**Background**

After a stroke or leg surgery, patients need to practise walking, squats and standing up many times a day. Clinics and home users want a wearable, unpowered lower-limb exoskeleton for both legs that helps these movements without charging. A specialist maker will sell it through orthopaedic dealers, who fit each one to its wearer and carry out repairs. It need not support body weight.

**Goals**

- Help the hip forward with at least 4.5 N m at 15° behind upright, and give no push past 65° of flexion.
- Help straighten the knee with at least 2 N m at 90° of bend.
- Hold up a weak forefoot with at least 30 N when standing.
- Let the dealer reduce the help at hip and knee, and let a helper switch it off before removal.
- Allow hip movement from 15° back to 100° forward, and knee movement from straight to 105°.

**Constraints**

- Hip-to-knee length: 380 to 450 mm. Inside width of the bare frame at the hips: 340 to 400 mm. Waist: 800 to 1,100 mm.
- The hip joint's position must adjust by 25 mm in height and 20 mm in depth.
- Width over hips and thighs: at most 560 mm at the widest setting, to sit between armrests.
- Mass: at most 4.5 kg.
- Ratings: 10 N m at the hip's end of travel and 35 N m at the knee's; 50 N of foot-lift pull along each shank; 10 N sideways at each thigh during a 15° side step.
- Life: one million steps per leg, indoors, among lint and clothing.
- Fingers and cloth must be kept out of the end stops. Belt and cuffs must come off for washing.
- Volume: 500 a year.
- Manufacturing cost: at most €1,200, with tooling spread over five years.

## Design

**What the legs ask of the frame**

The help is small, but the end stops are not. A blow of 35 N m at the knee, taken 33 mm from the axis, puts 35,000 / 33 = 1,060 N on one pin. The hip's 10 N m gives 303 N. The side step looks harmless at 10 N, but on the longest thigh setting it acts about 450 mm below the waist plate's holes, which makes 4.5 N m of bending across a flat plate. So stops and locks need metal, and the plates must be springy.

I first settle where the frame ends. Carried down to a sole plate, it would put its own weight on the floor. That needs an ankle joint, a stirrup and a sole on each side. I estimate 3.9 kg without them, which leaves 0.3 kg a side, and one knee joint with its slider already takes about 0.23 kg. So the frame ends at mid-shin and hangs from belt and shoulder straps. The wearer carries its weight, and it cannot stand alone.

A hinge for sideways leg swing would add a bearing and its housing at each hip. Instead the plates flex. The waist cores are 3.04 mm 7075-T6. At the upper latch holes about 51 mm of width remains, so 4,500 / (51 × 3.04² / 6) is about 57 MPa, and I estimate 140 MPa at the worst notch. This alloy yields at about three and a half times that, where 6061 would leave barely two. The thigh bars are of the same alloy.

**A spring that fits beside a hip**

A tension spring on a cord is the obvious rival. On a pulley of 30 mm radius, 5.7 N m needs 190 N and 39 mm of stroke, and the spring would lie down the thigh, where the length adjustment must go. A torsion spring of 54 mm mean diameter, wound round the hub, uses space the joint already has. The cap's face then stands 47 mm outside the arm's inner face.

The hip spring is of 4 mm wire and gives about 75 N mm a degree. It starts to work below 55° of flexion, so it gives 75 × 70 = 5.2 N m at 15° back and about 5.7 N m at the 20° stop. There the wire sees 32 × 5,700 / (π × 4³) = 907 MPa, near 970 with the coil's curvature. That calls for shot-peened wire. The knee spring is of 3.5 mm wire at 35 N mm a degree and works past 12° of bend: 35 × 78 = 2.7 N m at 90°. Its price is that it resists the knee's bend in swing, by 1.7 N m at 60°. Whether a weak leg still clears the floor is open until patients have tried it; if not, the peg must move one hole, which leaves 1.0 N m there and 2.0 N m at 90°. It does not hold up a weak knee in stance either.

Both tangs are clamped, one in the output disc and one in a seat that turns on the pivot. A peg in the seat bears on a fixed arm, the adjuster. Moving the peg one hole takes off 20°, which is 1.5 N m at the hip or 0.7 N m at the knee. When the spring is slack it carries its seat along, so the hip's does not push against a seated wearer. The knee's still pushes toward straight.

The adjuster is also the switch. Backing its M5 screw three turns raises it 2.4 mm, driven by a wave spring, and it clears the 2 mm peg heads. Knees and hips are released and engaged seated, the knees with the leg held out, with a 3 mm key through the cap.

**Stops, pivot and base**

Each joint base is one piece of anodised 6061, from the seats of pivot and stop pin to the guide keys and the latch's ears. It is laser-cut, milled and broached. The white slider over it is a glass-filled nylon cover and stays out of the leg's load path. All four bases are alike, so 2,000 a year share one set-up. Hip and knee differ in disc, spring and spring seat, and their disc screws have different patterns, so neither disc fits the wrong link.

The turned stainless stop pin has a collar that meets the disc 2.95 mm above the base at the middle of the contact. Bending in its 8 mm shank is 1,060 × 2.95 / 51 = 61 MPa, and 303 stainless yields at 190 MPa or more. A polyurethane sleeve touches first and gives 0.5 mm before the collar bears. The last degree before straight is therefore spent squeezing it. A 12 mm stainless pivot runs in two bought PTFE-lined bushes. The one nearer the stop takes about 1,540 N in that blow, or 21 MPa over 12 × 6 mm. They run dry, so there is no grease near clothing. A loose acetal guard shuts the stop slot on the wearer's side, and the spring's housing covers it outside.

**Six settings that must not slip**

The thigh bar slides 34.5 mm each way in 11.5 mm steps, and the knee slider drops another 22 mm. The calf cuff slides 24 mm in 12 mm steps. On thigh bar and calf cuff, a pawl sits in windows joined by 8 mm throats that only the button's 6 mm stem can pass, so it cannot slip from one window to the next unless the button is pushed. A friction clamp would need no windows, but would depend on how hard each user tightened it.

Hip and knee heights lock with a toothed latch that the leg's weight draws in. Pushed upward, a square tooth would need a friction of up to 0.17 to hold, and grease could free it. So tooth and holes slope by 12°, where 9.4° is enough for this push to draw the tooth in without friction. The holes' slopes are milled from both faces, so the same front core, turned over, serves the left side. A thumb screw steadies the hip slider. Waist depth slides 25 mm under a knob. Two pins, 77 mm apart along their slots, take the leg's moment, 10,000 / 77 = 130 N each at the hip's rating, so the knob only clamps. Fore and aft its friction alone holds, so the grip of a hand-tight knob has to be worked out; if it falls short, the slots need notches. Width is set by six pairs of holes on each side of the back bridge.

**Mouldings, plates and cloth**

Thigh links and shank plates are moulded in PA6-GF30, with ribs, insert bosses and strip channels in one piece. Milling such hollow shapes 500 times a year for each hand would cost more than simple moulds. The covers are PC-ABS, the rings and caps ABS. The flat metal and plastic parts are laser-cut, which needs no tool. Left and right rear cores start from the same blank.

The forefoot hangs on two natural rubber straps per foot. A hinged ankle with a spring would need its own alignment; rubber follows the wearer's ankle. I estimate 36 N a foot standing and 46 N at push-off. The straps have no holes, and a dealer or wearer can thread a spare. Belt, cuffs and yoke are die-cut faced foam. Cuff straps leave their lugs through 3 mm gates. There are no cables or hoses. Buckle, strap slides, strap rings, bushes, E-clips and inserts are bought.

**Building and opening it**

The bridge joins the rear cores, then come their shells and the front arms. Disc, bushes, spring and seat are built as a cartridge and screwed into the link. The link goes over the pivot, an E-clip keeps it there, and adjuster and cap close the joint. Each leg is hung in its arm, then the soft goods are threaded. For service a hook pulls off the cap, and the peg is moved with the spring slack.

**Check against the brief**

- Hip help: met by calculation, 5.2 N m at 15° back and none past 55°. Knee help: met by calculation, 2.7 N m.
- Foot lift: estimated at 36 N, to be tested.
- Reducing: met. Switching off: not yet shown for every wearer. A weak wearer who stands while a helper works on the knee can fall, so releasing and engaging must be done seated, with the heel on a stool and the knee under 12°; who can straighten that far has to be tried. With two pegs in its seat, a knee bent past 102° could be engaged wrongly. A third peg, 22° beyond them, keeps the adjuster up to 124°. Its hole makes a right and a left knee seat. One seat with the hole on both sides would let the setting peg go in 22° too strong, and take the wire from about 940 to 1,140 MPa at full bend. A seat put in the wrong knee would do the same with its third peg, so the two must be marked right and left; the model has no marks yet. The knee stops at 120°, so the spring's free angle may be 4° out.
- Movement: met at the hip, 20° back to 110° forward. The knee's stops stand at 0 and 120°, but it turns freely only from 0.9°, where the sleeve touches. To reach straight unhindered, the knee disc's slot must run a degree further.
- Hip-to-knee: met, 370 to 460 mm. Inside width: met, 332 to 412 mm between the arms. Hip height and depth: met, 33 and 25 mm. Waist: to be tried on wearers.
- Width over hips and thighs: met, 412 + 2 × 47 = 506 mm. Beside turned-out feet the toe rings reach about 570 mm, below any armrest.
- Mass: my first allowance was 3.4 kg and the pieces add up to about 3.9 kg. Both are under 4.5 kg; to be weighed.
- Stop and side-step ratings: pins and cores pass on paper; whole joints are to be tested. So is the 50 N pull.
- One million steps: to be tested, on springs and rubber first, and with lint on bushes, latches and buttons.
- Stops closed to fingers and cloth: met. Beside the knee, the shank plate passes 15 mm over the thigh bar, where a 12 mm finger probe would go in. An apron on the knee slider, which moves with the joint, fills all but 4.6 mm of that gap. It is to be tried with the probe before the first fitting. A filler on the bar would block the joint's 22 mm drop.
- Washing: met, belt and cuffs come off.
- Cost: not costed. Parts, assembly and the tooling's share over 2,500 units have to be priced against the €1,200 before release. The common joint base, flat laser-cut plates, shared blanks and absence of motors serve it.

design.py (build123d, millimetres) builds the pieces and their assembly, and ends with product, the parts list, where each made piece names the folder of its shop programs. Its other words: bodies: what moves as one, the first standing still; joins: how the copies of a body hold; joints: a tree, each at 0 in the pose drawn; stops: copies that meet at the end of a range; springs: their two ends; order: each copy with the way it comes from, and how far; show: about six seconds of the product at work; stands: false if it is held, hung or bolted down; mounted: what a wall, door or bench holds; slings: cloth or cord fast to two bodies; yearly: how many are made in a year; spec: the ratings, loads, sizes and flows of such a product; drives: what moves each axis. Part 1 of 4:

FILE: design.py
"""Passive lower-limb rehabilitation exoskeleton: waist frame, sprung hip and knee joints, cuffs and foot-lift slings.

Hard pieces are drawn for the right side in their link's frame: x forward, y up the link, z outward from the
wearer, with the origin on the joint's axis. Bands are drawn in plan, with z along the limb that they wrap.
"""

import functools
import math

from build123d import *


# Skeleton
HIP_Z, HALF_WIDTH, THIGH = 840, 190, 404
ARM_TILT, THIGH_ANGLE, KNEE_BEND = 9, 14, 30
HIP_RANGE, KNEE_RANGE = (-20, 110), (0, 120)  # the wearer's flexion

# Stock and mouldings
PLATE, THIN_PLATE, THICK_PLATE, GUARD_T, LATCH_W, KEEPER_T = 3.04, 1.9, 4.76, 1.5, 9.53, 2
WALL, COVER_WALL, REAR_WALL, RIB, DRAFT, RIB_DRAFT = 2.2, 2, 1.8, 1.6, 1.5, 0.6
CLEAR = {3: 3.4, 4: 4.5, 5: 5.5}  # screw clearance holes
CLINCH, SUNK_HEAD = {5: (6.4, 8.7, 2), 6: (8.7, 11, 4)}, 6.72  # clinch nuts: shank, body, height; head of an ISO 10642 M3
REAMED_UNDER = 0.03  # the seat of a bought pin
PILOT, PILOT_BOSS, INSERT_D, INSERT_L, INSERT_BOSS = 2.3, 6, 4, 4, 8  # for 2.9 tapping screws and M3 inserts

# Waist arm. Outlines are corners (x, y, radius), anticlockwise
ARM_T, ARM_DRAFT, ARM_EDGE = 14.5, 12, 6
ARM_OUTLINE = [(-50, 0, 12), (41, 0, 12), (41, 149, 22), (13, 190, 100), (-48, 218, 220), (-180, 247, 12), (-180, 152, 12), (-122, 153, 250), (-43, 138, 29), (-46, 70, 600)]
SEAM, SEAM_GAP = [(-200, 135, 0), (-149, 135, 0), (-125, 184, 60), (-70, 198, 0), (-71, 270, 0), (-200, 270, 0)], 0.6
WINDOW = [(-20.4, -20, 0), (20.4, -20, 0), (20.4, 143, 6), (-20.4, 143, 6)]
ARM_LOOP, ARM_LOOP_T = [(-61, 14, 6), (-45, 14, 0), (-43.5, 68, 0), (-56, 68, 6)], 4
ARM_LOOP_SLOT = [(-56, 19, 2), (-50.5, 19, 1), (-47.5, 63, 1), (-51.5, 63, 2)]
TICK_X, TICK_Y, TICK_L, TICK_W, TICK_DEEP = 29.5, 68, 13, 1.2, 0.4
ARM_SCREWS = [(-34, 18), (30.5, 18), (-33, 110), (30.5, 134), (-8, 180), (-58, 204), (-106, 159)]  # the last holds the tail, below the rear core's tongue
CORE_INSET, CORE_TAIL = 3.3, -131
# Lightening. The side windows run out below the slider's upper keys, above which the core carries the leg's whole sideways moment
CORE_WINDOWS = [[(-22, 150, 4), (24, 150, 4), (9, 171, 8), (-22, 171, 4)], [(-41, 25, 3), (-22, 25, 3), (-22, 70, 4), (-32, 60, 10)], [(22, 25, 3), (32.5, 25, 3), (32.5, 44, 10), (22, 66, 2)]]
THUMB_Y, THUMB_Z, THUMB_NUT_X = 100, 8, 23.4
THUMB_HEAD, THUMB_COLLAR, THUMB_NECK, THUMB_SHANK = (13, 3), (10, 2), (6, 4.5), 22  # (diameter, length)
THUMB_THREAD = 10  # M4
KNOB_X, KNOB_Y, KNOB_D, KNOB_COLLAR, KNOB_RIB, KNOB_ANGLE = -87, 177, 27, 14, 7, 115
KNOB_Z = (-4, 15, 18, 22)  # tip, head's underside, head's face, rib's top
DEPTH_TRAVEL, DEPTH_SPOTS, DEPTH_PIN, DEPTH_SLOT = 25, [(-123, 190), (-46, KNOB_Y)], (7.1, 6), 7.4  # two M4 standoffs carry the leg's moment, and the knob only clamps
TONGUE_W, TONGUE_END, TONGUE_TIP, REAR_CORE_TOP, REAR_CORE_END = 28, -12, (20, 35), 224, 58  # the tip's width and length
TONGUE_BACK = [(85, REAR_CORE_TOP, 10), (61, 199.5, 10), (40, 199.5, 4), (30, 187, 6)]  # from its end, height, radius: it is broad where it carries the leg's sideways moment as torsion
REAR_WINDOW = (47, 195, 56, 25)  # lightening across the back, where the core's edges carry the sideways moment: from its end, height, length, width
CORNER_X, CORNER_R, FACET, FACET_ANGLE = -143, 40, 22, 30  # the rear arm in plan
REAR_FRONT, REAR_END, REAR_TOP, REAR_BOTTOM = -60, 52, (219.5, 246), (152, 138)
REAR_SCREWS, BRIDGE_ROWS = (174, 217), (176, 215)  # heights
BRIDGE_HOLES, BRIDGE_HOLE = range(51, 92, 8), 75  # for 332 to 412 between the arms, and the one in use
BRIDGE_HALF, BRIDGE_Z, LUG_Y, LUG_W, LUG_TOP, LUG_BAR = 100, (160, 231), 62, 39, 268, 5
BRIDGE_WINDOWS = [(0, 195.5, 26, 40), *[(side * x, *rest) for side in (-1, 1) for x, *rest in ((58, 195.5, 72, 24), (LUG_Y, 239, 26, 24))]]  # lightening: place, height, sizes
BACK_SCREW_X, BACK_HALF, BACK_PLAY, BACK_WALL = 18, 72, 0.3, 1.6  # the rear shells slide in the back cover

# Sliders and latches: the hip's runs on the arm core, the knee's on the thigh bar. A slider is the cover of its joint base
SLIDER_Z, SLIDER_TAB = 3.2, (28, 2.5)  # the tab's width and length
HIP_SLIDER, KNEE_SLIDER = (107, 46, 40, 40, DRAFT, 3), (115, 45, 54, 62, 20, 5)  # top, end, widths there, the sides' slope, their edge
APRON, APRON_TOP = [(22, -15, 8), (22, 14, 12), (45.5, 34, 5), (45.5, 47, 3)], 13.5  # the knee slider's lower part: its front half, from the bottom up; it ends below the lugs' straps
NOTCH_PITCH, HIP_NOTCHES, KNEE_NOTCHES = 11, 4, 3
SLIDER_RANGES = (0, (HIP_NOTCHES - 1) * NOTCH_PITCH), ((1 - KNEE_NOTCHES) * NOTCH_PITCH, 0)  # the hip's axis rises from where it is drawn; the knee's drops, away from the thigh cuff
GUIDE_X, GUIDE_Y, GUIDE_KEY, GUIDE_SLOT, GUIDE_Z = 12.5, (16, 69), (8.1, 9, 2), 8.4, -0.2  # a key's width, length and corner
LATCH_DOWN, LATCH_Z, LATCH_SWING, LATCH_PLAY = 15.5, 6.1, 5.5, 0.2
# From the pin along the slider; z. The leg's weight draws the tooth in; pushed up, it bears at most 5.9 below the pin and 36 along, and its slope draws it in without friction
LATCH_PROFILE = [(-41.5, 0.2, 0.3), (-35.72, 0.2, 0.3), (-36.4, 3.4, 0.5), (3.5, 3.4, 4), (13.5, 9, 3), (17.5, 17.2, 2), (29.5, 19, 1), (29.5, 23, 1.5), (25.5, 23, 1.5), (19.5, 21.2, 6),
                 (0, 19.5, 2.5), (0, 11.4, 1), (-7, 7.8, 6), (-41.7, 7.8, 0.5), (-41.7, 3, 0)]
LATCH_PIN, LATCH_BORE = (3, 24), 3.1  # an ISO 2338 pin, tight in the base and free in the latch
TOOTH_Y, TOOTH_HOLE = -39, (11.6, 6.6, 1)  # the hole's width, length and corner
TOOTH_SLOPE, TOOTH_LAND = 12, 0.4  # of the hole's upper end; the land is left straight in the middle of the plate
LATCH_SPRING_Y, LATCH_POCKET, LATCH_SEAT_Z = -25, 7, 5.2
LATCH_SPRING = dict(wire=0.65, outer=6.5, active_coils=3, free_length=10)

# Joint: hip and knee differ only in disc, spring and spring seat
BASE_W, BASE_Y, BASE_SCREWS = 35, (-12, 45.5, 85, 103.5), (11.2, 80.5)  # lower end, root of the latch's slot, shoulder, the ears' end
BASE_Z, EAR_Z, SPINE_Z, SPINE_R = 7.6, 9.2, 14.9, (11.5, 7.5)  # tops of plate, ears and spine; the spine's radii at pivot and stop pin
WASHER_ROOM, ROOM_SPOTS = (16, 8.4), [(0, 0), (0, 18)]  # diameter and roof; the second only lightens
PIVOT_D, PIVOT_PLAY, PIVOT_COLLAR, HEX_AF, HEX_PLAY, HEX_BLANK = 12, 0.03, 19, 9, 0.04, 10.4
ADJUSTER_Z = 34
PIVOT_Z = (8.65, 35.4, ADJUSTER_Z + THICK_PLATE)  # foot, journal's end, top
PIVOT_TAP = (4.2, 12.5)  # M5 at both ends: drill, the thread's depth
E_CLIP, E_CLIP_GROOVE = (9, 18.5, 1.1, 7.65), (32.65, 33.8)  # DIN 6799: groove, outside, thickness, mouth; the groove's flanks. It keeps seat and link on the pivot
GUARD_D, GUARD_HOLES, SHROUD_Z = 81.4, (19.3, 11.4), 15.4  # the link's shroud reaches down round the guard's edge
DISC_D, DISC_Z, HUB_D, HUB_TOP, BOSS_D, BOSS_TOP = 82, (16.7, 21.5), 20, 30, 43, 27
DISC_RECESS, DISC_POCKET, DISC_HOLES = 46, (18.2, 14.3, 90, 19.7), (31, 13, (-122, 122, 180))  # lightening: diameter; radius, width, half angle, floor; radius, diameter, angles
BUSH_OD, BUSH_L, BUSH_FLANGE, BUSH_WALL = 14, 7, 20, 1  # flanged composite bush 12 x 14 x 7, in an H7 seat
DISC_SCREW_R, DISC_SCREW_ANGLES = 35.5, ((97, 150), (88, 155))  # hip, knee: neither disc fits the other's link
STOP_R, STOP_SLOT, STOP_SHANK, STOP_PRESS, STOP_COLLAR, STOP_NECK = 33, 11.6, 8, 0.04, 10.1, 6.2
STOP_Z, SLEEVE = (7.9, 19, 21.2), (11.112, 2.5)  # foot, the collar's top, tip; diameter and wall. The sleeve quiets the stop: it gives a fifth, and then the steel collar bears
# Springs, for hip and knee, of shot-peened wire. Both tangs are clamped, so the coils wind true and touch nothing. At the strongest setting
# the hip's gives 75 N mm a degree: 5.7 N m and 970 MPa at the rear stop; the knee's 35 N mm a degree: 3.8 N m and 940 MPa at full bend
WIRES, COIL_TURNS, COIL_R, TANG_R, TANG_END = (4, 3.5), (4, 5), 27, 12, -8
HIP_RELEASE = 55  # past this flexion the hip's spring is slack and takes its seat along, so that it resists neither sitting down nor getting up
KNEE_RELEASE = 12  # short of this flexion the knee's is slack and does likewise, so that its release works while the seated wearer holds the leg out
TANG_WALLS, TANG_FLARE, TANG_Z = (13, 17.2), (12, 12), (21.6, 41)  # a tang's slot: its walls; start and angle of its flare; its floor in the disc and roof in the seat
SET_SCREW_L, SET_SCREW_Z = 5, (23.5, 39.1)
SEAT_Z, SEAT_BORE, SEAT_RECESS, SEAT_BLOCK_X = (29.6, 33.8, 43.3), 12.1, 21, 10  # underside, floor, the tang block's top
SEAT_LANE_Z = 32.6  # floor of the lane across the seat, along which the E-clip is pushed on
PEG_R, PEG_HEAD, PEG_ANGLES = 17, (5.5, 2), (160, 180, 200, 222)  # the setting peg is drawn in the strongest hole, a second peg stays in the third, and the knee has one more in the last; up to the third, each next hole takes 20 degrees off: 1.5 N m at the hip, 0.7 at the knee
ADJUSTER_R, ADJUSTER_L, ADJUSTER_ANGLE, NOTCH_ANGLE = (9.5, 5.5), 16, 270, 25  # radii of hub and tip; its direction on the base; from there to the peg
WAVE_SPRING, WAVE_ROOM = (15.5, 12.5), (16.2, 1.6)  # outside and inside; the diameter and depth of its room in the adjuster

# Housings. A three-cornered outline is (radius at a corner, radius at a side)
HIP_CORNER, KNEE_CORNER = 90, 270  # direction of a housing's corner on its link
LINK_Z, LINK_PARTING, DECK_Z = 18.1, 22.5, 24.3  # the rim passes 3.6 over arm and slider
COVER_TOP, COVER_EDGE, RING_TOP, CAP_TOP = 31, 3.8, 43.5, 47
HIP_RING, HIP_CAP, KNEE_RING, KNEE_CAP, KNEE_SHELL = (57.5, 46), (40, 32.5), (56, 44.7), (37, 29.5), (58, 46.5)
RING_SLOPE, RING_LEDGE, RING_SCREW_R, RING_PILOT_TOP, SPRING_ROOM = (20, 72), 4, 47, 37.1, 62.4
CENTRE_D, CENTRE_T, CENTRE_HOLE, CAP_LEDGE_Z, HEAD_ROOM = 32, 1.5, 4.6, 44.1, 8  # under the centre disc, the release screw's head has room to rise
CLIP_W, CLIP_T, CLIP_BARB, CATCH_IN, CATCH_Z = 6, 1.1, 0.4, 0.7, 37.5  # the cap's three clips, and their catches in the ring's corners
HIP_HEAD = [(59, -26, 40), (53, 30, 93), (0, 68.5, 25), (-53, 30, 98), (-59, -35, 22)]
COVER_OUTLINE = [*HIP_HEAD, (-33, -50, 50), (1, -55, 11), (-2, -72, 13), (-30, -92, 48), (-28.5, -150, 300), (-23.5, -190, 4.5), (28, -190, 7), (33, -110, 500), (42, -72, 130)]
LINK_OUTLINE = [*HIP_HEAD, (-28, -56, 19), (-31, -88, 200), (-38, -135, 250), (-32, -191, 7), (28, -191, 7), (33, -110, 500), (42, -72, 130)]
LINK_RIBS = [(8, -92, -33), (16, -170, -30), (24, -150, -30), (-17, -170, -104)]  # x, ends; under the cover they carry sideways bending from disc to bar
NECK_RIBS = (-14, -4, 6, 16)  # x; behind the neck
TRACK_W, TRACK_Y, SLOT_W, SLOT_Y, BEZEL_Z = 23, -99, 11, -111, 29
SHANK_OUTLINE = [(54, 31, 20), (0, 55, 96), (-54, 31, 20), (-50, -7, 96), (-31, -40, 25), (-33, -120, 600), (-31, -156, 14), (-60, -184, 90), (-84, -245, 17),
                 (-53, -261, 45), (-10, -259, 30), (9, -230, 50), (27, -110, 900), (31, -40, 25), (50, -7, 96)]
COLLAR = [(-75, -45, 0), (-31, -54, 0), (0, -86, 28), (31, -57, 0), (75, -45, 0), (75, 75, 0), (-75, 75, 0)]
SHANK_RIM, SHANK_WALL, SHANK_EDGE, SKIRT_END = 23.5, 2.5, 3.5, -127
FAN_SLOTS, FAN_SLOT_W = [((-72, -222), (-28, -164)), ((-65, -226), (-23, -171)), ((-57, -230), (-21, -183)), ((-48, -232), (-19, -194)), ((-38, -233), (-19, -208))], 4.2
FAN_WINDOWS = [(-71, -238, 7, 8, -50), (-55, -246, 14, 9, -22), (-28, -247, 20, 9, 3)]  # x, y, length, width, angle
SHANK_RIBS = [(-11.3, -238, -73), (0, -230, -122), (11.3, -185, -73)]  # x, ends; they stiffen the fan and are the cuff slider's bed
GROOVE = (6.5, -83, -108, 1)  # width, ends, depth

# Ladder strips and their push buttons
THIGH_BUTTON_Y, SHANK_BUTTON_Y, STRIP_Z, CHANNEL_PLAY = -154, -117, 18.3, 0.15
LADDER_W, LADDER_THROAT, LADDER_RELIEF = 14, 8, 2.5
BAR_LADDER, STEM_LADDER = (11.5, 9), (12, 9.6)  # pitch, a window's length; they are set before the cuffs and the foot lift are fastened
BAR_W, BAR_TOP, BAR_WINDOWS, BAR_STEPS = 38, -103, (3, 5), 3  # windows above and below the button; steps each way
STEP_Y, STEP_ANGLE, STEP_R = -224, 40, 15.5  # the radius that 7075-T6 bears
BAR_LOWER = [(22, 150, 30), (28, 104, 2), (44.5, 104, 7), (44.5, 36, 7), (28, 36, 2), (28, 30, 4), (21, 12, 20), (21, -16, 4)]  # front edge, from the knee axis
BAR_OPENINGS = [(10.5, 131, 13, 12), (10.5, 117, 13, 7), (10.5, 103, 13, 12), (10.5, 87, 13, 12), (0, 10, 9, 40)]  # x, y, width, height; the last three lie under slider and housing
LUG_X, LUG_SLOT, THIGH_STRAP_Y = 39.5, (4.5, 42), 70
LUG_GATE = 3  # a strap's sewn loop is worked out through it edgewise, and the cuff comes off to be washed
STEM_W, STEM_TOP, STEM_WINDOWS = 28, -85, 3
CUFF_ANGLE, CUFF_HEAD, CUFF_HEAD_AT = -8.5, (89, 56), (20, -186)
HEAD_WINDOW = (26, 32)  # lightening, behind the shank plate
LOOP_PLATE = [(-43, -187, 5), (49, -185, 5), (49, -128, 6), (-28, -130, 6), (-43, -143, 6)]
LOOP_SLOTS = [(43, -157, 44), (33.5, -157, 44), (-37, -164, 36)]  # x, y, length
LOOP_SCREWS = [(x, y) for x in (-23.3, 23.3) for y in (-137, -179)]
STEM_SCREWS = [(x, y) for x in (-18.3, 18.3) for y in (-88, -121)]
BEZEL_D, BEZEL_TOP, BEZEL_SPIGOT, BEZEL_FLOOR, PRESS = 22, 35.5, 16, 24, 0.08  # the spigot is knurled
BUTTON_D, BUTTON_Z, BUTTON_SHOULDER, BUTTON_STEM, BUTTON_TRAVEL = 12, (33, 36.5), 7.6, 6, 4
PAWL, PAWL_PLAY = (13.2, 8.4), 0.5
BUTTON_SPRING = dict(wire=0.7, outer=10.5, active_coils=3, free_length=14)

# Soft goods, as they lie on the wearer
WEBBING, FABRIC, FOAM, BINDING, LAYER_GAP = 1.5, 1.5, 5, (1, 8), 0.15  # thicknesses; the foam is faced with loop fabric; the binding's thickness and width
HOOK_TAPE, INSTEP_TAPE = (38, 50, 1.5), (24, 22)  # close belt and calf cuffs; the forefoot band
NARROW, WIDE = 25, 38  # webbing
BELT_HALF, BELT_BACK, BELT_FRONT, BELT_CORNERS = 184, -193.5, 128, (56, 122)
BELT_BOTTOM, BELT_TOPS = 134, (227, 258, 280)  # front, side, back
BELT_END, WING_END, WING_TAPE_Z = -95, -137, (168, 228)  # x of the belt's ends, and of the wings that lap inside them on hook tape
SNAP_LOOP_IN, SNAP_LOOP_ANGLE, SNAP_LOOP_Y, STUD_Z, STUD_GAP, STUD_HOLE = 7, 40, 118, (176, 228), 3.6, 3
THIGH_CUFF_X, THIGH_CUFF_R, THIGH_CUFF_Y, THIGH_CUFF_Z = (-50, 135), 65, (15, 118), -5.2
CALF_CUFF_X, CALF_CUFF_R, CALF_CUFF_H, CALF_CUFF_Z = (-85, 73), 56, 104, 10
CUFF_LOOP, LOOP_TAB = (3, 104, 14), (20, 33)  # wire, inside length and width; the tabs' width and height
CUFF_LOOP_ANGLE, FLAP_ANGLE = -60, -69  # bearings on the thigh cuff's and the belt's front corner
TAIL_END, THIGH_TAPE = 30, (-20, 22, 80)  # bearing of the thigh flap's folded-back tail; bearings and width of the hook tape under it
BACK_LEAN, YOKE_START, STRAP_TAIL = 85, 122, 70
SHOULDER, SHOULDER_BLADE_R, RIBS_R, YOKE_W, YOKE_Y = (-15, 515, 85), 150, 38, 45, (104, 132)
CHEST_LEAN, YOKE_END, YOKE_LAP = 25, 52, 8  # the yoke's run down the chest, and how far a side strap passes its middle
SIDE_ANCHOR, SIDE_RISE, ANCHOR_TAB, ANCHOR_EDGE = (-35, 194), 68, (52, 120), 14  # the belt strap's screw and heading; the heading and length of the tab that doubles its hole; hole to end
SIDE_TAIL = (-63, 20, 180, 2.3, 56)  # the side strap's tail hangs with a half twist: from the slide, skew, turn, radius, run
PELVIC_AT, PELVIC_SLOPE, PELVIC_END, PELVIC_R, BUCKLE_ANGLE = (43, 0, 98), 30, -104, (60, 90), 75
PELVIC_ANCHOR, PELVIC_STEP = -89, (-76, -64)  # along the straps: they are screwed to the front cores, and hold the frame's front
PELVIC_TURN, PELVIC_LAP, PELVIC_TAIL = -6, -52, 175  # where the short strap turns in, and the bearing of its sewn end
ANKLE_ANGLE, ANKLE_X, ANKLE_R, TOE_OUT = -34, (-52, 72), 48, 19  # the foot is turned out about the shin
SLING_FOOT = [(38, 47, 8), (40, 10, 3), (100, 4, 60), (180, 4, 2), (180, 12, 2), (118, 13, 30), (82, 55, 45), (92, 105, 80)]  # forward from the heel, height, radius
SLING_HEEL, SLING_CALF = (8, -486, 10), [(75, -299, 60), (50, -257, 60), (7, -208, 6)]  # round from the middle of the back, along the shin, radius
ANKLE_STRAP = (-326, -368, -398), (-264, -298, -318)  # lower and upper edge: front, side, back
ANKLE_LAP, ANKLE_TAPE = (170, 262), (180, 220, 44)  # bearings of its sewn and its free end; bearings and width of the hook tape between them
ANKLE_AT, ANKLE_RANGE = (-154, 75), (0, 49)  # the wearer's ankle, x and z; from the crouch to 15 degrees of push-off
FOREFOOT_H, FOREFOOT_X, INSTEP_R, HEEL_BAND_X, SOLE_R = 85, (157, 203, 220, 240), 36, (44, 82), 4
LIFT_EDGES = [(4, 195, 30), (-6, 160, 10), (-6, 132, 20), (-2, 100, 100), (12, 56, 60)], [(32, 56, 60), (16, 100, 100), (14, 132, 20), (14, 158, 6), (25, 164, 8), (38, 210, 8), (24, 228, 6)]  # rear, front: x, z, radius
LIFT_BEND, LIFT_SLANT, LIFT_X, LIFT_W, LIFT_TAIL = 195, 19, 22, 20, 66
LIFT_TOP, LIFT_TOP_X, LIFT_STANDOFF, LIFT_TAB = 236, 14, 4.2, 32  # the bar that a lift strap hangs on, its distance from the calf cuff, and the length of the tab that holds its ring
TOE_RING = (3, 21, 11)  # section, inside length and height
KEEPER_RING = (3, 1)  # length and wall of the metal rings on the inner snap loops
SLIDE_ALONG = dict(back=105, side=148, thigh=15, calf=18, lift=27, lift_top=45)  # where the adjusters sit on their straps' straight runs


def polar(radius, degrees, z=0):
    return Vector(radius * math.cos(math.radians(degrees)), radius * math.sin(math.radians(degrees)), z)


def tan(degrees):
    return math.tan(math.radians(degrees))


def contour(corners, z=0, inset=0):
    """The face inside anticlockwise corners (x, y, radius), at height z, drawn in by inset. Radii that would overlap shrink until they meet."""
    points, arcs, edges = [Vector(x, y, z) for x, y, _ in corners], [], []
    sides = [b - a for a, b in zip(points[-1:] + points, points + points[:1])]
    turns = [math.atan2(a.cross(b).Z, a.dot(b)) for a, b in zip(sides, sides[1:])]
    wanted = [r * math.tan(abs(turn) / 2) for (_, _, r), turn in zip(corners, turns)]
    shares = [side.length / max(a + b, side.length) for side, a, b in zip(sides, wanted[-1:] + wanted, wanted + wanted[:1])]
    for k, here in enumerate(points):
        come, go = sides[k].normalized(), sides[k + 1].normalized()
        here += Vector(-come.Y - go.Y, come.X + go.X) * (inset / (1 + come.dot(go)))
        reach = max(wanted[k] * min(shares[k], shares[k + 1]) - inset * math.tan(turns[k] / 2), 0) if wanted[k] else 0
        arcs.append((here - come * reach, come, here + go * reach))
    for k, (start, come, end) in enumerate(arcs):
        if (start - arcs[k - 1][2]).length > 1e-4:
            edges.append(Edge.make_line(arcs[k - 1][2], start))
        if (end - start).length > 1e-4:
            edges.append(Edge.make_tangent_arc(start, come, end))
    return Face(Wire(edges))


def oblong(x0, y0, x1, y1, radius=0):
    return [(x0, y0, radius), (x1, y0, radius), (x1, y1, radius), (x0, y1, radius)]


def symmetric(half):
    """An outline from its +x half, given from the bottom up."""
    return [*half, *[(-x, y, r) for x, y, r in reversed(half)]]


def trigon(tip, side, first):
    """A three-cornered outline with bulging sides; first is the direction of one corner."""
    corner = 0.35 * tip
    near, rise = tip - corner, side - corner
    far = (near**2 - rise**2) / (2 * rise - near)
    half = math.asin(far * math.sin(math.radians(120)) / (far + rise))
    reach = (near + corner / math.cos(half), (far + side) / math.cos(math.pi / 3 - half) - far)
    return [(*tuple(polar(reach[k % 2], first + 60 * k))[:2], (corner, far + side)[k % 2]) for k in range(6)]


def pad(corners, root, tip, draft=DRAFT, edge=0, inset=0):
    """A drafted body that narrows from its outline at z = root to z = tip, where its edge is rounded."""
    with BuildPart() as part:
        extrude(contour(corners, root, inset), abs(tip - root), dir=(0, 0, 1), taper=draft)
        if edge > 0:
            fillet(part.faces().sort_by(Axis.Z)[-1].edges(), edge)
        if tip < root:
            mirror(about=Plane.XY.offset(root), mode=Mode.REPLACE)
    return part.part


def skin(corners, rim, top, edge, wall=0, draft=DRAFT):
    """A shell's outer body; with a wall, the room inside it, which runs 1 past the rim."""
    past = bool(wall)
    return pad(corners, rim - past, top - wall, draft, edge - wall, wall / math.cos(math.radians(draft)) - past * tan(draft))


def bite(corners, floor, top, grow=0):
    """A drafted cutter from above, with its outline, grown by so much, at the floor."""
    return pad(corners, top, floor, inset=-grow - (top - floor) * tan(DRAFT))


def posts(spots, d, root, tip):
    """Drafted bosses, d across at their tips."""
    wide = d / 2 + abs(tip - root) * tan(RIB_DRAFT)
    return [Solid.make_cone(wide, d / 2, abs(tip - root), Plane((x, y, root), z_dir=(0, 0, tip - root))) for x, y, *_ in spots]


def bores(spots, d, z0, z1):
    return [Solid.make_cylinder(d / 2, z1 - z0, Plane((x, y, z0))) for x, y, *_ in spots]


def core_pins(spots, d, mouth, floor):
    """Blind moulded holes, d across at their mouths."""
    return posts(spots, d - 2 * abs(floor - mouth) * tan(RIB_DRAFT), mouth, floor)


def rib(x0, y0, x1, y1, root, tip):
    """A drafted rib with these sizes at its tip."""
    return pad(oblong(min(x0, x1), min(y0, y1), max(x0, x1), max(y0, y1)), root, tip, RIB_DRAFT, inset=-abs(tip - root) * tan(RIB_DRAFT))


def half_section(points):
    """A turned piece's section through (diameter, z) points, to revolve about Z."""
    return Face(Wire.make_polygon([(d / 2, 0, z) for d, z in points]))


class Track:
    """The middle line of a band in plan: from a point round wheels (x, y, radius; + turns left) to a point."""

    def __init__(self, *wheels):
        self.wheels, self.legs, self.length = [(*w, 0)[:3] for w in wheels], [], 0  # legs: distance, start, heading, length, radius
        for (x0, y0, r0), (x1, y1, r1) in zip(self.wheels, self.wheels[1:]):
            apart = math.hypot(x1 - x0, y1 - y0)
            heading = math.degrees(math.atan2(y1 - y0, x1 - x0) - math.asin((r1 - r0) / apart))
            if r0:
                before = self.legs[-1][2]
                self.add(Vector(x0, y0) + polar(r0, before - 90), before, abs(r0) * math.radians(math.copysign(1, r0) * (heading - before) % 360), r0)
            self.add(Vector(x0, y0) + polar(r0, heading - 90), heading, math.sqrt(apart**2 - (r1 - r0) ** 2), 0)

    def add(self, start, heading, length, radius):
        self.legs.append((self.length, start, heading, length, radius))
        self.length += length

    def middle(self, leg):
        return self.legs[leg][0] + self.legs[leg][3] / 2

    def frame(self, s, z=0, out=0):
        """The plane at distance s and height z: x runs along the band, y up, and the normal to its right."""
        begun, start, heading, _, radius = next((leg for leg in reversed(self.legs) if leg[0] <= s), self.legs[0])
        now = heading + (math.degrees((s - begun) / radius) if radius else 0)
        spot = start + (polar(radius, heading + 90) + polar(radius, now - 90) if radius else polar(s - begun, heading))
        return Plane(spot + polar(out, now - 90, z), polar(1, now), polar(1, now - 90))

    def section(self, thickness, z=0, past=0):
        """The band seen along z, running on by past at both ends."""
        marks, edges = [-past, *[leg[0] for leg in self.legs[1:]], self.length + past], []
        for out in (thickness / 2, -thickness / 2):
            for a, b, leg in zip(marks, marks[1:], self.legs):
                start, half, end = (self.frame(s, z, out).origin for s in (a, (a + b) / 2, b))
                edges.append(Edge.make_three_point_arc(start, half, end) if leg[4] else Edge.make_line(start, end))
        edges += [Edge.make_line(*(self.frame(s, z, out).origin for out in (thickness / 2, -thickness / 2))) for s in (marks[0], marks[-1])]
        return Face(Wire.combine(edges)[0])


def on_wheel(wheel, angle, run):
    """The end of a band that leaves the wheel at this bearing and runs straight on (backward, if run is negative)."""
    x, y, radius = wheel
    return tuple(Vector(x, y) + polar(abs(radius), angle) + polar(run, angle + math.copysign(90, radius)))[:2]


def grown(wheel, by, turn=1):
    return wheel[0], wheel[1], turn * (wheel[2] + by)


class Band:
    """Sheet goods cut to a flat outline (distance along the track, height, radius), with round holes, and laid along a track."""

    def __init__(self, track, thickness, outline=None, width=None, holes=()):
        self.track, self.thickness, self.width, self.holes = track, thickness, width, holes
        self.outline = outline or oblong(0, -width / 2, track.length, width / 2)

    def part(self):
        flat = contour(self.outline)
        low, high, reach = flat.bounding_box().min.Y, flat.bounding_box().max.Y, self.thickness / 2 + 0.12
        with BuildPart() as band:
            if self.width:
                extrude(self.track.section(self.thickness, low), high - low, dir=(0, 0, 1))
            else:
                blank = Solid.extrude(self.track.section(self.thickness, low - 3, 3), (0, 0, high - low + 6))
                knife, step = [], min(6, *[abs(leg[4]) / 3 for leg in self.track.legs if leg[4]])
                for edge in flat.edges():
                    steps = max(round(edge.length / step), 4)
                    spots = [edge @ (k / steps) for k in range(steps + 1)]
                    rails = [Edge.make_spline([self.track.frame(p.X, p.Y, out).origin for p in spots], parameters=list(range(steps + 1))) for out in (reach, -reach)]
                    knife.append(Face.make_surface_from_curves(*rails))
                add(min(blank.split(Shell(knife), Keep.ALL), key=lambda solid: abs(solid.volume - flat.area * self.thickness)))
            for s, z, d in self.holes:
                add(Solid.make_cylinder(d / 2, 2 * reach, self.track.frame(s, z, -reach)), mode=Mode.SUBTRACT)
        return band.part


class Fold:
    """A slanting fold in narrow webbing that lies along x: where it starts, its axis' angle to the strap, its turn and radius (+ is upward), and the run beyond it."""

    def __init__(self, start, skew, turn, radius, run):
        way = math.copysign(1, start)
        self.start, self.skew, self.turn, self.radius, self.allowance = start, skew, turn, radius, abs(radius) * math.radians(turn)
        self.across, self.length = polar(way, skew - 90), way * self.allowance / math.sin(math.radians(skew))
        self.tip = start + self.length + way * run

    def line(self, share):
        """Where the line so far through the fold meets the flat strap's edges."""
        return [Vector(self.start + share * self.length + y / tan(self.skew), y) for y in (-NARROW / 2, NARROW / 2)]

    def laid(self, share, corners):
        """The face between these corners of the flat strap, once it is folded so far."""
        axis = Axis((self.start, 0, self.radius), self.across.cross(Vector(0, 0, self.radius)))
        return Face(Wire.make_polygon([corner - self.across * (share * self.allowance) for corner in corners])).rotate(axis, share * self.turn)

    def section(self, share):
        (a, b), up = self.line(share), Vector(0, 0, WEBBING / 2)
        return self.laid(share, [a - up, b - up, b + up, a + up])

    def beyond(self):
        return self.laid(1, [*self.line(1), Vector(self.tip, NARROW / 2), Vector(self.tip, -NARROW / 2)])


# ---------------------------------------------------------------- waist frame

CORNER_WHEELS = [(CORNER_X, CORNER_R - HALF_WIDTH, CORNER_R)]
CORNER_WHEELS.append((*tuple(Vector(CORNER_WHEELS[0][:2]) + polar(FACET, 180 - FACET_ANGLE))[:2], CORNER_R))
BACK_X = CORNER_WHEELS[1][0] - CORNER_R
REAR_RIM = Track((REAR_FRONT, -HALF_WIDTH), *[grown(w, 0, -1) for w in CORNER_WHEELS], (BACK_X, -REAR_END))
REAR_CORE = Track((TONGUE_END, -HALF_WIDTH - 1.5 * PLATE), (CORNER_X + PLATE / tan(FACET_ANGLE), CORNER_WHEELS[0][1] - PLATE, -CORNER_R - PLATE / 2),
                  grown(CORNER_WHEELS[1], PLATE / 2, -1), (BACK_X - PLATE / 2, -REAR_CORE_END))
FACET_PLANE = REAR_RIM.frame(REAR_RIM.middle(2))  # its normal points to the wearer
SIDE_PLANE = Plane((0, -HALF_WIDTH, 0), (1, 0, 0), (0, -1, 0))
BACK_PLANE = Plane((BACK_X, 0, 0), (0, -1, 0), (-1, 0, 0))
GUIDE_SPOTS = [(side * GUIDE_X, y) for side in (-1, 1) for y in GUIDE_Y]
ANCHORS = [tuple(Vector(PELVIC_AT[::2]) + polar(PELVIC_ANCHOR, -PELVIC_SLOPE))[:2], SIDE_ANCHOR]
CORE_SEATS = [(DEPTH_SPOTS, DEPTH_PIN[0]), (ANCHORS, CLINCH[5][0]), ([(KNOB_X, KNOB_Y)], CLINCH[6][0])]


@functools.cache
def arm_body(wall=0):
    with BuildPart() as body:
        add(skin(ARM_OUTLINE, 0, ARM_T, ARM_EDGE, wall, ARM_DRAFT))
        add([bite(WINDOW, -2, ARM_T + 1, wall), bite(SEAM, -2, ARM_T + 1, wall)], mode=Mode.SUBTRACT)
    return body.part


def arm_reliefs(more=0):
    """Room in the front shell's walls for its own core and for the rear core's tongue."""
    return [pad(ARM_OUTLINE, -1, PLATE + more, ARM_DRAFT, inset=WALL - 0.3 - more),
            pad(oblong(CORNER_X, KNOB_Y - TONGUE_W / 2 - 0.6, SEAM[3][0] + 20, SEAM[3][1] + 4), -1, 2 * PLATE + 0.4 + more, inset=-more)]


@functools.cache
def front_shell_moulding():
    ceiling = ARM_T - WALL
    with BuildPart() as shell:
        add(arm_body())
        add(pad(ARM_LOOP, 0, ARM_LOOP_T, edge=0) - bite(ARM_LOOP_SLOT, -1, ARM_LOOP_T + 1))  # strap loop
        add([arm_body(WALL), *arm_reliefs()], mode=Mode.SUBTRACT)
        add(posts(ARM_SCREWS, PILOT_BOSS, ceiling + 0.5, PLATE))
        add(rib(THUMB_NUT_X - 1.5, THUMB_Y - 5.4, THUMB_NUT_X + 5.2, THUMB_Y + 5.4, ceiling + 0.5, PLATE))  # holder of the M4 nut
        add(rib(THUMB_NUT_X, THUMB_Y - 3.55, THUMB_NUT_X + 3.3, THUMB_Y + 3.55, 0, ceiling), mode=Mode.SUBTRACT)
        add([*core_pins(ARM_SCREWS, PILOT, PLATE, ceiling), *bores([(KNOB_X, KNOB_Y)], KNOB_COLLAR + 0.6, 0, ARM_T)], mode=Mode.SUBTRACT)
        with BuildSketch(Plane.XY.offset(ARM_T - TICK_DEEP)):  # the height scale
            with Locations(*[(TICK_X, TICK_Y + k * NOTCH_PITCH) for k in range(HIP_NOTCHES)]):
                Rectangle(TICK_L, TICK_W)
        extrude(amount=1, mode=Mode.SUBTRACT)
    return shell.part


@functools.cache
def make_right_front_shell():
    with BuildPart() as shell:
        add(front_shell_moulding())
        with BuildSketch(Plane.YZ.offset(WINDOW[1][0] - 1)):
            with Locations((THUMB_Y, THUMB_Z)):
                Circle(CLEAR[4] / 2)
        extrude(amount=THUMB_SHANK + 2, mode=Mode.SUBTRACT)
    return shell.part


def rear_section(s, wall):
    """The rear arm's section at distance s from its front: it grows taller round the corner."""
    rise, fall = min(s / 185, 1), min(max((s - 75) / 110, 0), 1)
    top = REAR_TOP[1] - (REAR_TOP[1] - REAR_TOP[0]) * (1 - rise) ** 2
    bottom = REAR_BOTTOM[0] + (REAR_BOTTOM[1] - REAR_BOTTOM[0]) * fall**2 * (3 - 2 * fall)
    inset, rim, crest = wall / math.cos(math.radians(ARM_DRAFT)), -bool(wall), ARM_T - wall
    corners = [(rim, bottom + inset + rim * tan(ARM_DRAFT), 0), (crest, bottom + inset + crest * tan(ARM_DRAFT), ARM_EDGE - wall),
               (crest, top - inset - crest * tan(ARM_DRAFT), ARM_EDGE - wall), (rim, top - inset - rim * tan(ARM_DRAFT), 0)]
    along = REAR_RIM.frame(s)
    return Plane(along.origin, -along.z_dir, along.x_dir) * contour(corners)


@functools.cache
def rear_body(wall=0):
    with BuildPart() as body:
        loft([rear_section(-wall + (REAR_RIM.length + 2 * wall) * k / 32, wall) for k in range(33)])
    return body.part


def ahead_of_seam(gap):
    """All that lies in front of the seam, and within gap of it."""
    with BuildPart() as room:
        with BuildSketch(SIDE_PLANE.offset(-4)):
            add(contour(oblong(SEAM[1][0] - 2, SEAM[0][1] + 5, 0, SEAM[-1][1] - 5)))
            add(contour(SEAM, inset=gap), mode=Mode.SUBTRACT)
        extrude(amount=60)
    return room.part


@functools.cache
def make_right_rear_shell():
    spots = [(0, z) for z in REAR_SCREWS]
    with BuildPart() as shell:
        add(rear_body())
        add([rear_body(REAR_WALL), ahead_of_seam(SEAM_GAP + 0.4)], mode=Mode.SUBTRACT)
        with Locations(FACET_PLANE):
            add(posts(spots, PILOT_BOSS, REAR_WALL - ARM_T - 0.6, -PLATE))
            add(core_pins(spots, PILOT, -PLATE, REAR_WALL - ARM_T + 0.2), mode=Mode.SUBTRACT)
    return shell.part


def slider_cutouts(top, travel):
    """Guide slots and latch holes for a slider that runs between these heights."""
    low, high = travel
    with BuildSketch() as cutouts:
        with Locations(*[(x, y + (low + high) / 2) for x, y in GUIDE_SPOTS]):
            RectangleRounded(GUIDE_SLOT, GUIDE_KEY[1] + high - low + 0.2, GUIDE_KEY[2])
        with Locations(*[(0, top - LATCH_DOWN + TOOTH_Y + rise) for rise in range(low, high + 1, NOTCH_PITCH)]):
            RectangleRounded(*TOOTH_HOLE)
    return cutouts.sketch


def tooth_slopes(top, travel, middle=0):
    """Cutters that slope the upper ends of a plate's latch holes. They cut from both faces alike, so that the plate can be turned over."""
    (width, length, corner), (low, high), cutters = TOOTH_HOLE, travel, []
    for rise in range(low, high + 1, NOTCH_PITCH):
        y = top - LATCH_DOWN + TOOTH_Y + rise
        end = [(-width / 2, y, 0), (width / 2, y, 0), (width / 2, y + length / 2, corner), (-width / 2, y + length / 2, corner)]
        cutters += [pad(end, middle + side * PLATE, middle, TOOTH_SLOPE, inset=(TOOTH_LAND / 2 - PLATE) * tan(TOOTH_SLOPE)) for side in (-1, 1)]
    return cutters


def front_core_flat():
    with BuildSketch() as flat:
        add(contour(ARM_OUTLINE, inset=CORE_INSET))
        add(contour([(CORE_TAIL, 140, 0), (CORE_TAIL, 198, 0), (-66, 210, 6), (-60, 230, 0), (-200, 260, 0), (-200, 140, 0)]), mode=Mode.SUBTRACT)
        add([slider_cutouts(HIP_SLIDER[0], SLIDER_RANGES[0]), *[contour(w) for w in CORE_WINDOWS]], mode=Mode.SUBTRACT)
        with Locations(*ARM_SCREWS):
            Circle(CLEAR[3] / 2, mode=Mode.SUBTRACT)
    return flat.sketch


@functools.cache
def make_front_core():
    with BuildPart() as core:
        extrude(front_core_flat(), PLATE / 2, both=True)
        add(tooth_slopes(HIP_SLIDER[0], SLIDER_RANGES[0]), mode=Mode.SUBTRACT)
        for spots, d in CORE_SEATS:
            with Locations(*spots):
                Hole(d / 2)
    return core.part


def rear_core_band():
    (tip, reach), low = TONGUE_TIP, KNOB_Y - TONGUE_W / 2
    outline = [(0, KNOB_Y - tip / 2, 6), (reach - 6, KNOB_Y - tip / 2, 10), (reach + 6, low, 10), (REAR_CORE.length, low, 4), (REAR_CORE.length, REAR_CORE_TOP, 4), *TONGUE_BACK, (0, KNOB_Y + tip / 2, 6)]
    holes = [*[(REAR_CORE.middle(2) + PLATE / tan(FACET_ANGLE) / 2 / math.cos(math.radians(FACET_ANGLE)), z, CLEAR[3]) for z in REAR_SCREWS],
             *[(REAR_CORE.length + REAR_CORE_END - BRIDGE_HOLE, z, CLINCH[5][0]) for z in BRIDGE_ROWS]]
    return Band(REAR_CORE, PLATE, outline, holes=holes)


def depth_slots():
    """The slots in the rear core's tongue, measured from its end: one for each depth pin, and one that the knob's thread passes free."""
    with BuildSketch() as slots:
        with Locations(*[(TONGUE_END - x - DEPTH_TRAVEL / 2, y) for x, y in (*DEPTH_SPOTS, (KNOB_X, KNOB_Y))]):
            SlotCenterToCenter(DEPTH_TRAVEL, DEPTH_SLOT)
    return slots.sketch


def rear_window():
    back, height, length, width = REAR_WINDOW
    with BuildSketch() as window:
        with Locations((REAR_CORE.length - back, height)):
            SlotOverall(length, width)
    return window.sketch


@functools.cache
def make_right_rear_core():
    with BuildPart() as core:
        add(rear_core_band().part())
        extrude(REAR_CORE.frame(0) * depth_slots(), PLATE, both=True, mode=Mode.SUBTRACT)
        extrude(Location(REAR_CORE.frame(REAR_CORE.length)) * Pos(-REAR_CORE.length, 0) * rear_window(), PLATE, both=True, mode=Mode.SUBTRACT)
    return core.part


def bridge_flat():
    lug = [(LUG_Y + LUG_W / 2, BRIDGE_Z[1], 3), (LUG_Y + LUG_W / 2, LUG_TOP, 5), (LUG_Y - LUG_W / 2, LUG_TOP, 5), (LUG_Y - LUG_W / 2, BRIDGE_Z[1], 3)]
    with BuildSketch() as flat:
        add(contour(symmetric([(BRIDGE_HALF, BRIDGE_Z[0], 6), (BRIDGE_HALF, BRIDGE_Z[1], 6), *lug])))
        for xs, d in ((BRIDGE_HOLES, CLEAR[5]), ((BACK_SCREW_X,), CLEAR[3])):
            with Locations(*[(side * x, z) for side in (-1, 1) for x in xs for z in BRIDGE_ROWS]):
                Circle(d / 2, mode=Mode.SUBTRACT)
        with Locations(*[(side * LUG_Y, LUG_TOP - LUG_BAR - LUG_SLOT[0] / 2) for side in (-1, 1)]):
            RectangleRounded(NARROW + 2, LUG_SLOT[0], 1, mode=Mode.SUBTRACT)
        for x, z, width, height in BRIDGE_WINDOWS:
            with Locations((x, z)):
                RectangleRounded(width, height, 8, mode=Mode.SUBTRACT)
    return flat.sketch


@functools.cache
def make_bridge():
    with BuildPart() as bridge:
        extrude(bridge_flat(), PLATE / 2, both=True)
    return bridge.part


def back_body(grow, half=BACK_HALF, rim=0):
    """The rear arm's section at its end, grown by so much, across the wearer's back."""
    out, crest = grow / math.cos(math.radians(ARM_DRAFT)), ARM_T + grow
    edge = [((REAR_TOP[1] - REAR_BOTTOM[1]) / 2 + out - z * tan(ARM_DRAFT), z, r) for z, r in ((rim, 0), (crest, ARM_EDGE + grow))]
    with BuildPart() as body:
        extrude(Plane.YZ * Pos((REAR_TOP[1] + REAR_BOTTOM[1]) / 2, 0) * contour(symmetric(edge)), half, both=True)
    return body.part


BACK_SPOTS = [(side * BACK_SCREW_X, z) for side in (-1, 1) for z in BRIDGE_ROWS]


@functools.cache
def make_back_cover():
    ceiling = ARM_T + BACK_PLAY
    with BuildPart() as cover:
        add(back_body(BACK_PLAY + BACK_WALL))
        add(back_body(BACK_PLAY, BACK_HALF + 1, -1), mode=Mode.SUBTRACT)
        add(posts(BACK_SPOTS, PILOT_BOSS, ceiling + 0.5, 0))
        add(core_pins(BACK_SPOTS, PILOT, 0, ceiling), mode=Mode.SUBTRACT)
    return cover.part


KNOB_SECTION = [(4.6, KNOB_Z[0]), (6, KNOB_Z[0] + 0.7), (6, 2 * PLATE - 1.6), (4.6, 2 * PLATE - 1.6), (4.6, 2 * PLATE), (KNOB_COLLAR, 2 * PLATE), (KNOB_COLLAR, KNOB_Z[1]),
                (KNOB_D, KNOB_Z[1]), (KNOB_D, KNOB_Z[3] - 1), (KNOB_D - 2, KNOB_Z[3])]


@functools.cache
def make_depth_knob():
    with BuildPart() as knob:
        revolve(half_section([(0, KNOB_Z[0]), *KNOB_SECTION, (0, KNOB_Z[3])]), Axis.Z)
        with BuildSketch(Plane.XY.offset(KNOB_Z[2])):
            with GridLocations(0, KNOB_D + KNOB_RIB, 1, 2):
                Rectangle(2 * KNOB_D, KNOB_D)
        extrude(amount=KNOB_D, mode=Mode.SUBTRACT)
    return knob.part


THUMB_STEPS = [THUMB_SHANK, THUMB_SHANK + THUMB_COLLAR[1], THUMB_SHANK + THUMB_COLLAR[1] + THUMB_NECK[1], THUMB_SHANK + THUMB_COLLAR[1] + THUMB_NECK[1] + THUMB_HEAD[1]]
THUMB_SECTION = [(3, 0), (4, 0.5), (4, THUMB_STEPS[0]), (THUMB_COLLAR[0], THUMB_STEPS[0]), (THUMB_COLLAR[0], THUMB_STEPS[1]), (THUMB_NECK[0], THUMB_STEPS[1]),
                 (THUMB_NECK[0], THUMB_STEPS[2]), (THUMB_HEAD[0], THUMB_STEPS[2]), (THUMB_HEAD[0], THUMB_STEPS[3])]


@functools.cache
def make_thumb_screw():
    with BuildPart() as screw:
        revolve(half_section([(0, 0), *THUMB_SECTION, (0, THUMB_STEPS[3])]), Axis.Z)
    return screw.part


# ---------------------------------------------------------------- sliders and latches

BASE_SPOTS = [(side * BASE_SCREWS[0], BASE_SCREWS[1]) for side in (-1, 1)]
LATCH_Y = [top - LATCH_DOWN for top, *_ in (HIP_SLIDER, KNEE_SLIDER)]
LATCH_SLOT, EAR_W = LATCH_W + 2 * LATCH_PLAY, LATCH_PIN[1]


@functools.cache
def slider_body(sizes, wall=0):
    (top, end, upper, lower, slope, edge), (tab, tall), past = sizes, SLIDER_TAB, 20
    run = (lower - upper) / 2 * past / (top - end)
    with BuildPart() as body:
        add(skin(symmetric([(lower / 2 + run, end - past, 4 + edge), (upper / 2 - run, top + past, 4 + edge)]), SLIDER_Z, ARM_T, edge, wall, slope))
        add(skin(symmetric([(lower / 2 + 0.5, end, 0), (upper / 2 + 0.5, top, 3.5), (tab / 2, top, 0), (tab / 2, top + tall, 0)]), SLIDER_Z, ARM_T + 2 * WALL, 0, wall), mode=Mode.INTERSECT)
    return body.part


def slider_notches(sizes, more=0):
    """The latch passes through the slider's top end, and the base through its lower end."""
    top, end = sizes[:2]
    return [rib(-LATCH_SLOT / 2 - more, top - LATCH_DOWN - 0.3, LATCH_SLOT / 2 + more, top + 2 * SLIDER_TAB[1], 2, ARM_T + 0.5 - 8 * more),
            rib(-BASE_W / 2 - 0.1 - more / 2, end - 1, BASE_W / 2 + 0.1 + more / 2, end + 2 * WALL, 2, BASE_Z + 0.2 + more)]


def slider(sizes):
    ceiling = ARM_T - WALL
    with BuildPart() as part:
        add(slider_body(sizes))
        add([slider_body(sizes, WALL), *slider_notches(sizes)], mode=Mode.SUBTRACT)
        add(posts(BASE_SPOTS, INSERT_BOSS, ceiling + 0.5, BASE_Z))
        add(core_pins(BASE_SPOTS, INSERT_D, BASE_Z, ceiling), mode=Mode.SUBTRACT)
        # Braces locate it on the base's ears, and at the hip pass the thumb screw's push to them
        add([rib(side * (EAR_W / 2 + 0.2), y - 0.7, side * sizes[3], y + 0.7, ceiling + 0.5, SLIDER_Z + 1) & slider_body(sizes, 1) for side in (-1, 1) for y in (THUMB_Y, THUMB_Y - NOTCH_PITCH)])
        if sizes == HIP_SLIDER:  # the index that the height scale is read by
            with BuildSketch(Plane.XY.offset(ARM_T - TICK_DEEP)):
                with Locations((-GUIDE_X, TICK_Y), (GUIDE_X, TICK_Y)):
                    Rectangle(TICK_L / 2, TICK_W)
            extrude(amount=1, mode=Mode.SUBTRACT)
    return part.part


@functools.cache
def make_hip_slider():
    return slider(HIP_SLIDER)


@functools.cache
def make_knee_slider():
    """Its apron reaches down round the joint base, and keeps fingers out from between thigh bar and shank plate."""
    with BuildPart() as part:
        add(skin(symmetric(APRON), SLIDER_Z, APRON_TOP, 1))
        add(skin(symmetric(APRON), SLIDER_Z, APRON_TOP, 0, WALL), mode=Mode.SUBTRACT)
        add(slider(KNEE_SLIDER))
        add(slider_notches(KNEE_SLIDER)[1], mode=Mode.SUBTRACT)
        extrude(contour(spine_outline(), BASE_Z, -0.6), ARM_T - BASE_Z, dir=(0, 0, 1), mode=Mode.SUBTRACT)
    return part.part


def slider_keeper_flat():
    with BuildSketch() as flat:
        add(contour(oblong(-GUIDE_X - 7, GUIDE_Y[0] - 7, GUIDE_X + 7, GUIDE_Y[1] + 7, 5)))
        add(contour(oblong(5 - GUIDE_X, GUIDE_Y[0] + 5, GUIDE_X - 5, GUIDE_Y[1] - 5, 4)), mode=Mode.SUBTRACT)  # lightening
        with Locations(*GUIDE_SPOTS):
            Circle(CLEAR[3] / 2, mode=Mode.SUBTRACT)
    return flat.sketch


@functools.cache
def make_slider_keeper():
    with BuildPart() as keeper:
        extrude(slider_keeper_flat(), KEEPER_T / 2, both=True)
    return keeper.part


@functools.cache
def make_latch():
    with BuildPart() as latch:
        extrude(contour(LATCH_PROFILE), LATCH_W / 2, both=True)
        with Locations((0, LATCH_Z)):
            Hole(LATCH_BORE / 2)
        with BuildSketch(Plane.XZ.offset(-LATCH_SEAT_Z)):
            with Locations((LATCH_SPRING_Y, 0)):
                Circle(LATCH_POCKET / 2)
        extrude(amount=-5, mode=Mode.SUBTRACT)
    return latch.part


def coil_spring(sizes, fitted):
    with BuildPart() as spring:
        with BuildSketch():
            Circle(sizes["outer"] / 2)
            Circle(sizes["outer"] / 2 - sizes["wire"], mode=Mode.SUBTRACT)
        extrude(amount=fitted)
    return spring.part


LATCH_FITTED, BUTTON_FITTED = ARM_T - WALL - LATCH_SEAT_Z, BUTTON_Z[0] - BEZEL_FLOOR

def make_latch_spring():
    return coil_spring(LATCH_SPRING, LATCH_FITTED)


def make_button_spring():
    return coil_spring(BUTTON_SPRING, BUTTON_FITTED)


# ---------------------------------------------------------------- joint

POSE = (THIGH_ANGLE, THIGH_ANGLE - ANKLE_ANGLE)
LINK_ANGLES = (THIGH_ANGLE - ARM_TILT, -KNEE_BEND)
HIP_SLOT = 90 + ARM_TILT - sum(HIP_RANGE) / 2  # middle of the stop slot on the thigh link
KNEE_SLOT = 90 + KNEE_BEND - POSE[1] + sum(KNEE_RANGE) / 2  # and on the shank plate, which runs 18 degrees ahead of the shin, and so past straight when the leg is straight
SLOTS, RANGES = (HIP_SLOT, KNEE_SLOT), (HIP_RANGE, KNEE_RANGE)
TANGS, SEAT_ANGLE = [slot + 180 for slot in SLOTS], ADJUSTER_ANGLE + NOTCH_ANGLE - PEG_ANGLES[0]  # where the lower tang's slot lies on its link, and the upper one's on the base
COILS = [360 * turns + SEAT_ANGLE - lower - link for turns, lower, link in zip(COIL_TURNS, TANGS, LINK_ANGLES)]  # degrees from tang to tang, as fitted
WINDS = (HIP_RELEASE - POSE[0], POSE[1] - KNEE_RELEASE)  # degrees wound, as fitted
SPRING_Z, COIL_RISES = [TANG_Z[0] + wire / 2 for wire in WIRES], [TANG_Z[1] - TANG_Z[0] - wire for wire in WIRES]
TANG_X = [TANG_WALLS[0] + wire / 2 for wire in WIRES]
TANG_LEADS = [math.degrees(math.acos((x - TANG_R) / (COIL_R - TANG_R))) for x in TANG_X]  # from the middle of a tang's slot to the start of the coils
TANG_BENDS = [polar(COIL_R - TANG_R, lead) for lead in TANG_LEADS]  # the centre of a tang's bend
SEAT_FOOT = HUB_TOP + BUSH_WALL
SEAT_SWING = PEG_ANGLES[0] - NOTCH_ANGLE - math.degrees(math.acos((SEAT_BLOCK_X - ADJUSTER_R[1]) / ADJUSTER_L))  # from the peg's leaving the adjuster until the tang block meets it
BASE_OUTLINE = symmetric([(SPINE_R[0] + 0.5, BASE_Y[0], 10), (BASE_W / 2, GUIDE_Y[0] - 6, 10), (BASE_W / 2, BASE_Y[2], 1.5), (EAR_W / 2, BASE_Y[2], 4), (EAR_W / 2, BASE_Y[3], 2),
                          (LATCH_SLOT / 2, BASE_Y[3], 0.5), (LATCH_SLOT / 2, BASE_Y[1], 4)])


def key_outline(x, y):
    width, length, corner = GUIDE_KEY
    return oblong(x - width / 2, y - length / 2, x + width / 2, y + length / 2, corner)


def pear(radii, length):
    """The outline round a circle at the origin and a smaller one so far along +y."""
    lean = math.degrees(math.asin((radii[0] - radii[1]) / length))
    return symmetric([(radii[0] * tan(45 + lean / 2), -radii[0], radii[0]), (radii[1] * tan(45 - lean / 2), length + radii[1], radii[1])])


def spine_outline():
    """Round the pivot and the stop pin."""
    return pear(SPINE_R, STOP_R)


def keyed(across):
    """A hexagon with its corner on +y cut off, so that pivot and adjuster go in one way only."""
    return [(*tuple(polar(across / 2 / math.cos(math.radians(half)), angle))[:2], 0) for angle, half in ((30, 30), (75, 15), (105, 15), (150, 30), (210, 30), (270, 30), (330, 30))]


@functools.cache
def make_joint_base():  # one piece of metal from the pivot and the stop to the guide keys and the latch
    with BuildPart() as base:
        extrude(contour(BASE_OUTLINE, SLIDER_Z), EAR_Z - SLIDER_Z, dir=(0, 0, 1))
        extrude(contour(oblong(-BASE_W, BASE_Y[0] - 1, BASE_W, BASE_Y[2]), BASE_Z), EAR_Z, dir=(0, 0, 1), mode=Mode.SUBTRACT)
        extrude(contour(spine_outline(), BASE_Z), SPINE_Z - BASE_Z, dir=(0, 0, 1))
        extrude([contour(key_outline(*spot), GUIDE_Z) for spot in GUIDE_SPOTS], SLIDER_Z - GUIDE_Z, dir=(0, 0, 1))
        add([*bores(ROOM_SPOTS, WASHER_ROOM[0], SLIDER_Z, WASHER_ROOM[1]), *bores([(0, STOP_R)], STOP_SHANK, SLIDER_Z, SPINE_Z), *bores(GUIDE_SPOTS, 3, GUIDE_Z, BASE_Z)], mode=Mode.SUBTRACT)  # the keys are tapped M3
        extrude(contour(keyed(HEX_AF + HEX_PLAY)), SPINE_Z, dir=(0, 0, 1), mode=Mode.SUBTRACT)
        with Locations(*[Plane((x, y, SLIDER_Z), z_dir=(0, 0, -1)) for x, y in BASE_SPOTS]):
            CounterSinkHole(CLEAR[3] / 2, SUNK_HEAD / 2, counter_sink_angle=90)
        with BuildSketch(Plane.YZ):  # for the hip's or the knee's latch pin
            with Locations(*[(y, LATCH_Z) for y in LATCH_Y]):
                Circle((LATCH_PIN[0] - REAMED_UNDER) / 2)
        extrude(amount=EAR_W, both=True, mode=Mode.SUBTRACT)
    return base.part


def guard_flat():
    with BuildSketch() as flat:
        Circle(GUARD_D / 2)
        for y, d in zip((0, STOP_R), GUARD_HOLES):
            with Locations((0, y)):
                Circle(d / 2, mode=Mode.SUBTRACT)
    return flat.sketch


@functools.cache
def make_guard():
    """It lies loose round the collars of pivot and stop pin, and shuts the stop slot against fingers and cloth. Pressed, it glides on the disc."""
    with BuildPart() as guard:
        extrude(guard_flat(), GUARD_T / 2, both=True)
    return guard.part


PIVOT_SECTION = [(HEX_BLANK - 1, PIVOT_Z[0]), (HEX_BLANK, PIVOT_Z[0] + 0.5), (HEX_BLANK, SPINE_Z), (PIVOT_COLLAR, SPINE_Z), (PIVOT_COLLAR, DISC_Z[0]), (PIVOT_D - PIVOT_PLAY, DISC_Z[0]),
                 (PIVOT_D - PIVOT_PLAY, PIVOT_Z[1] - 0.3), (PIVOT_D - 0.6, PIVOT_Z[1]), (HEX_BLANK, PIVOT_Z[1]), (HEX_BLANK, PIVOT_Z[2] - 0.5), (HEX_BLANK - 1, PIVOT_Z[2])]
PIVOT_HEXAGONS = [(PIVOT_Z[0], SPINE_Z), PIVOT_Z[1:]]


@functools.cache
def make_pivot():
    (foot, _, top), (drill, tapped) = PIVOT_Z, PIVOT_TAP
    with BuildPart() as pivot:
        revolve(half_section([*PIVOT_SECTION, (5, top), (5, top - tapped), (drill, top - tapped), (drill, foot + tapped), (5, foot + tapped), (5, foot)]), Axis.Z)
        with BuildSketch(Plane.XY.offset(E_CLIP_GROOVE[0])):
            Circle(PIVOT_D)
            Circle(E_CLIP[0] / 2, mode=Mode.SUBTRACT)
        extrude(amount=E_CLIP_GROOVE[1] - E_CLIP_GROOVE[0], mode=Mode.SUBTRACT)
        for low, high in PIVOT_HEXAGONS:  # one keys it in the base, one carries the adjuster
            with BuildSketch(Plane.XY.offset(low)):
                Circle(PIVOT_D)
                add(contour(keyed(HEX_AF - HEX_PLAY)), mode=Mode.SUBTRACT)
            extrude(amount=high - low, mode=Mode.SUBTRACT)
    return pivot.part


STOP_SECTION = [(STOP_SHANK - 0.6, STOP_Z[0]), (STOP_SHANK + STOP_PRESS, STOP_Z[0] + 0.8), (STOP_SHANK + STOP_PRESS, SPINE_Z), (STOP_COLLAR, SPINE_Z), (STOP_COLLAR, STOP_Z[1]),
                (STOP_NECK, STOP_Z[1]), (STOP_NECK, STOP_Z[2] - 0.3), (STOP_NECK - 0.6, STOP_Z[2])]


@functools.cache
def make_stop_pin():
    with BuildPart() as pin:
        revolve(half_section([(0, STOP_Z[0]), *STOP_SECTION, (0, STOP_Z[2])]), Axis.Z)
    return pin.part


def make_stop_sleeve():
    return coil_spring(dict(outer=SLEEVE[0], wire=SLEEVE[1]), STOP_Z[2] - STOP_Z[1])
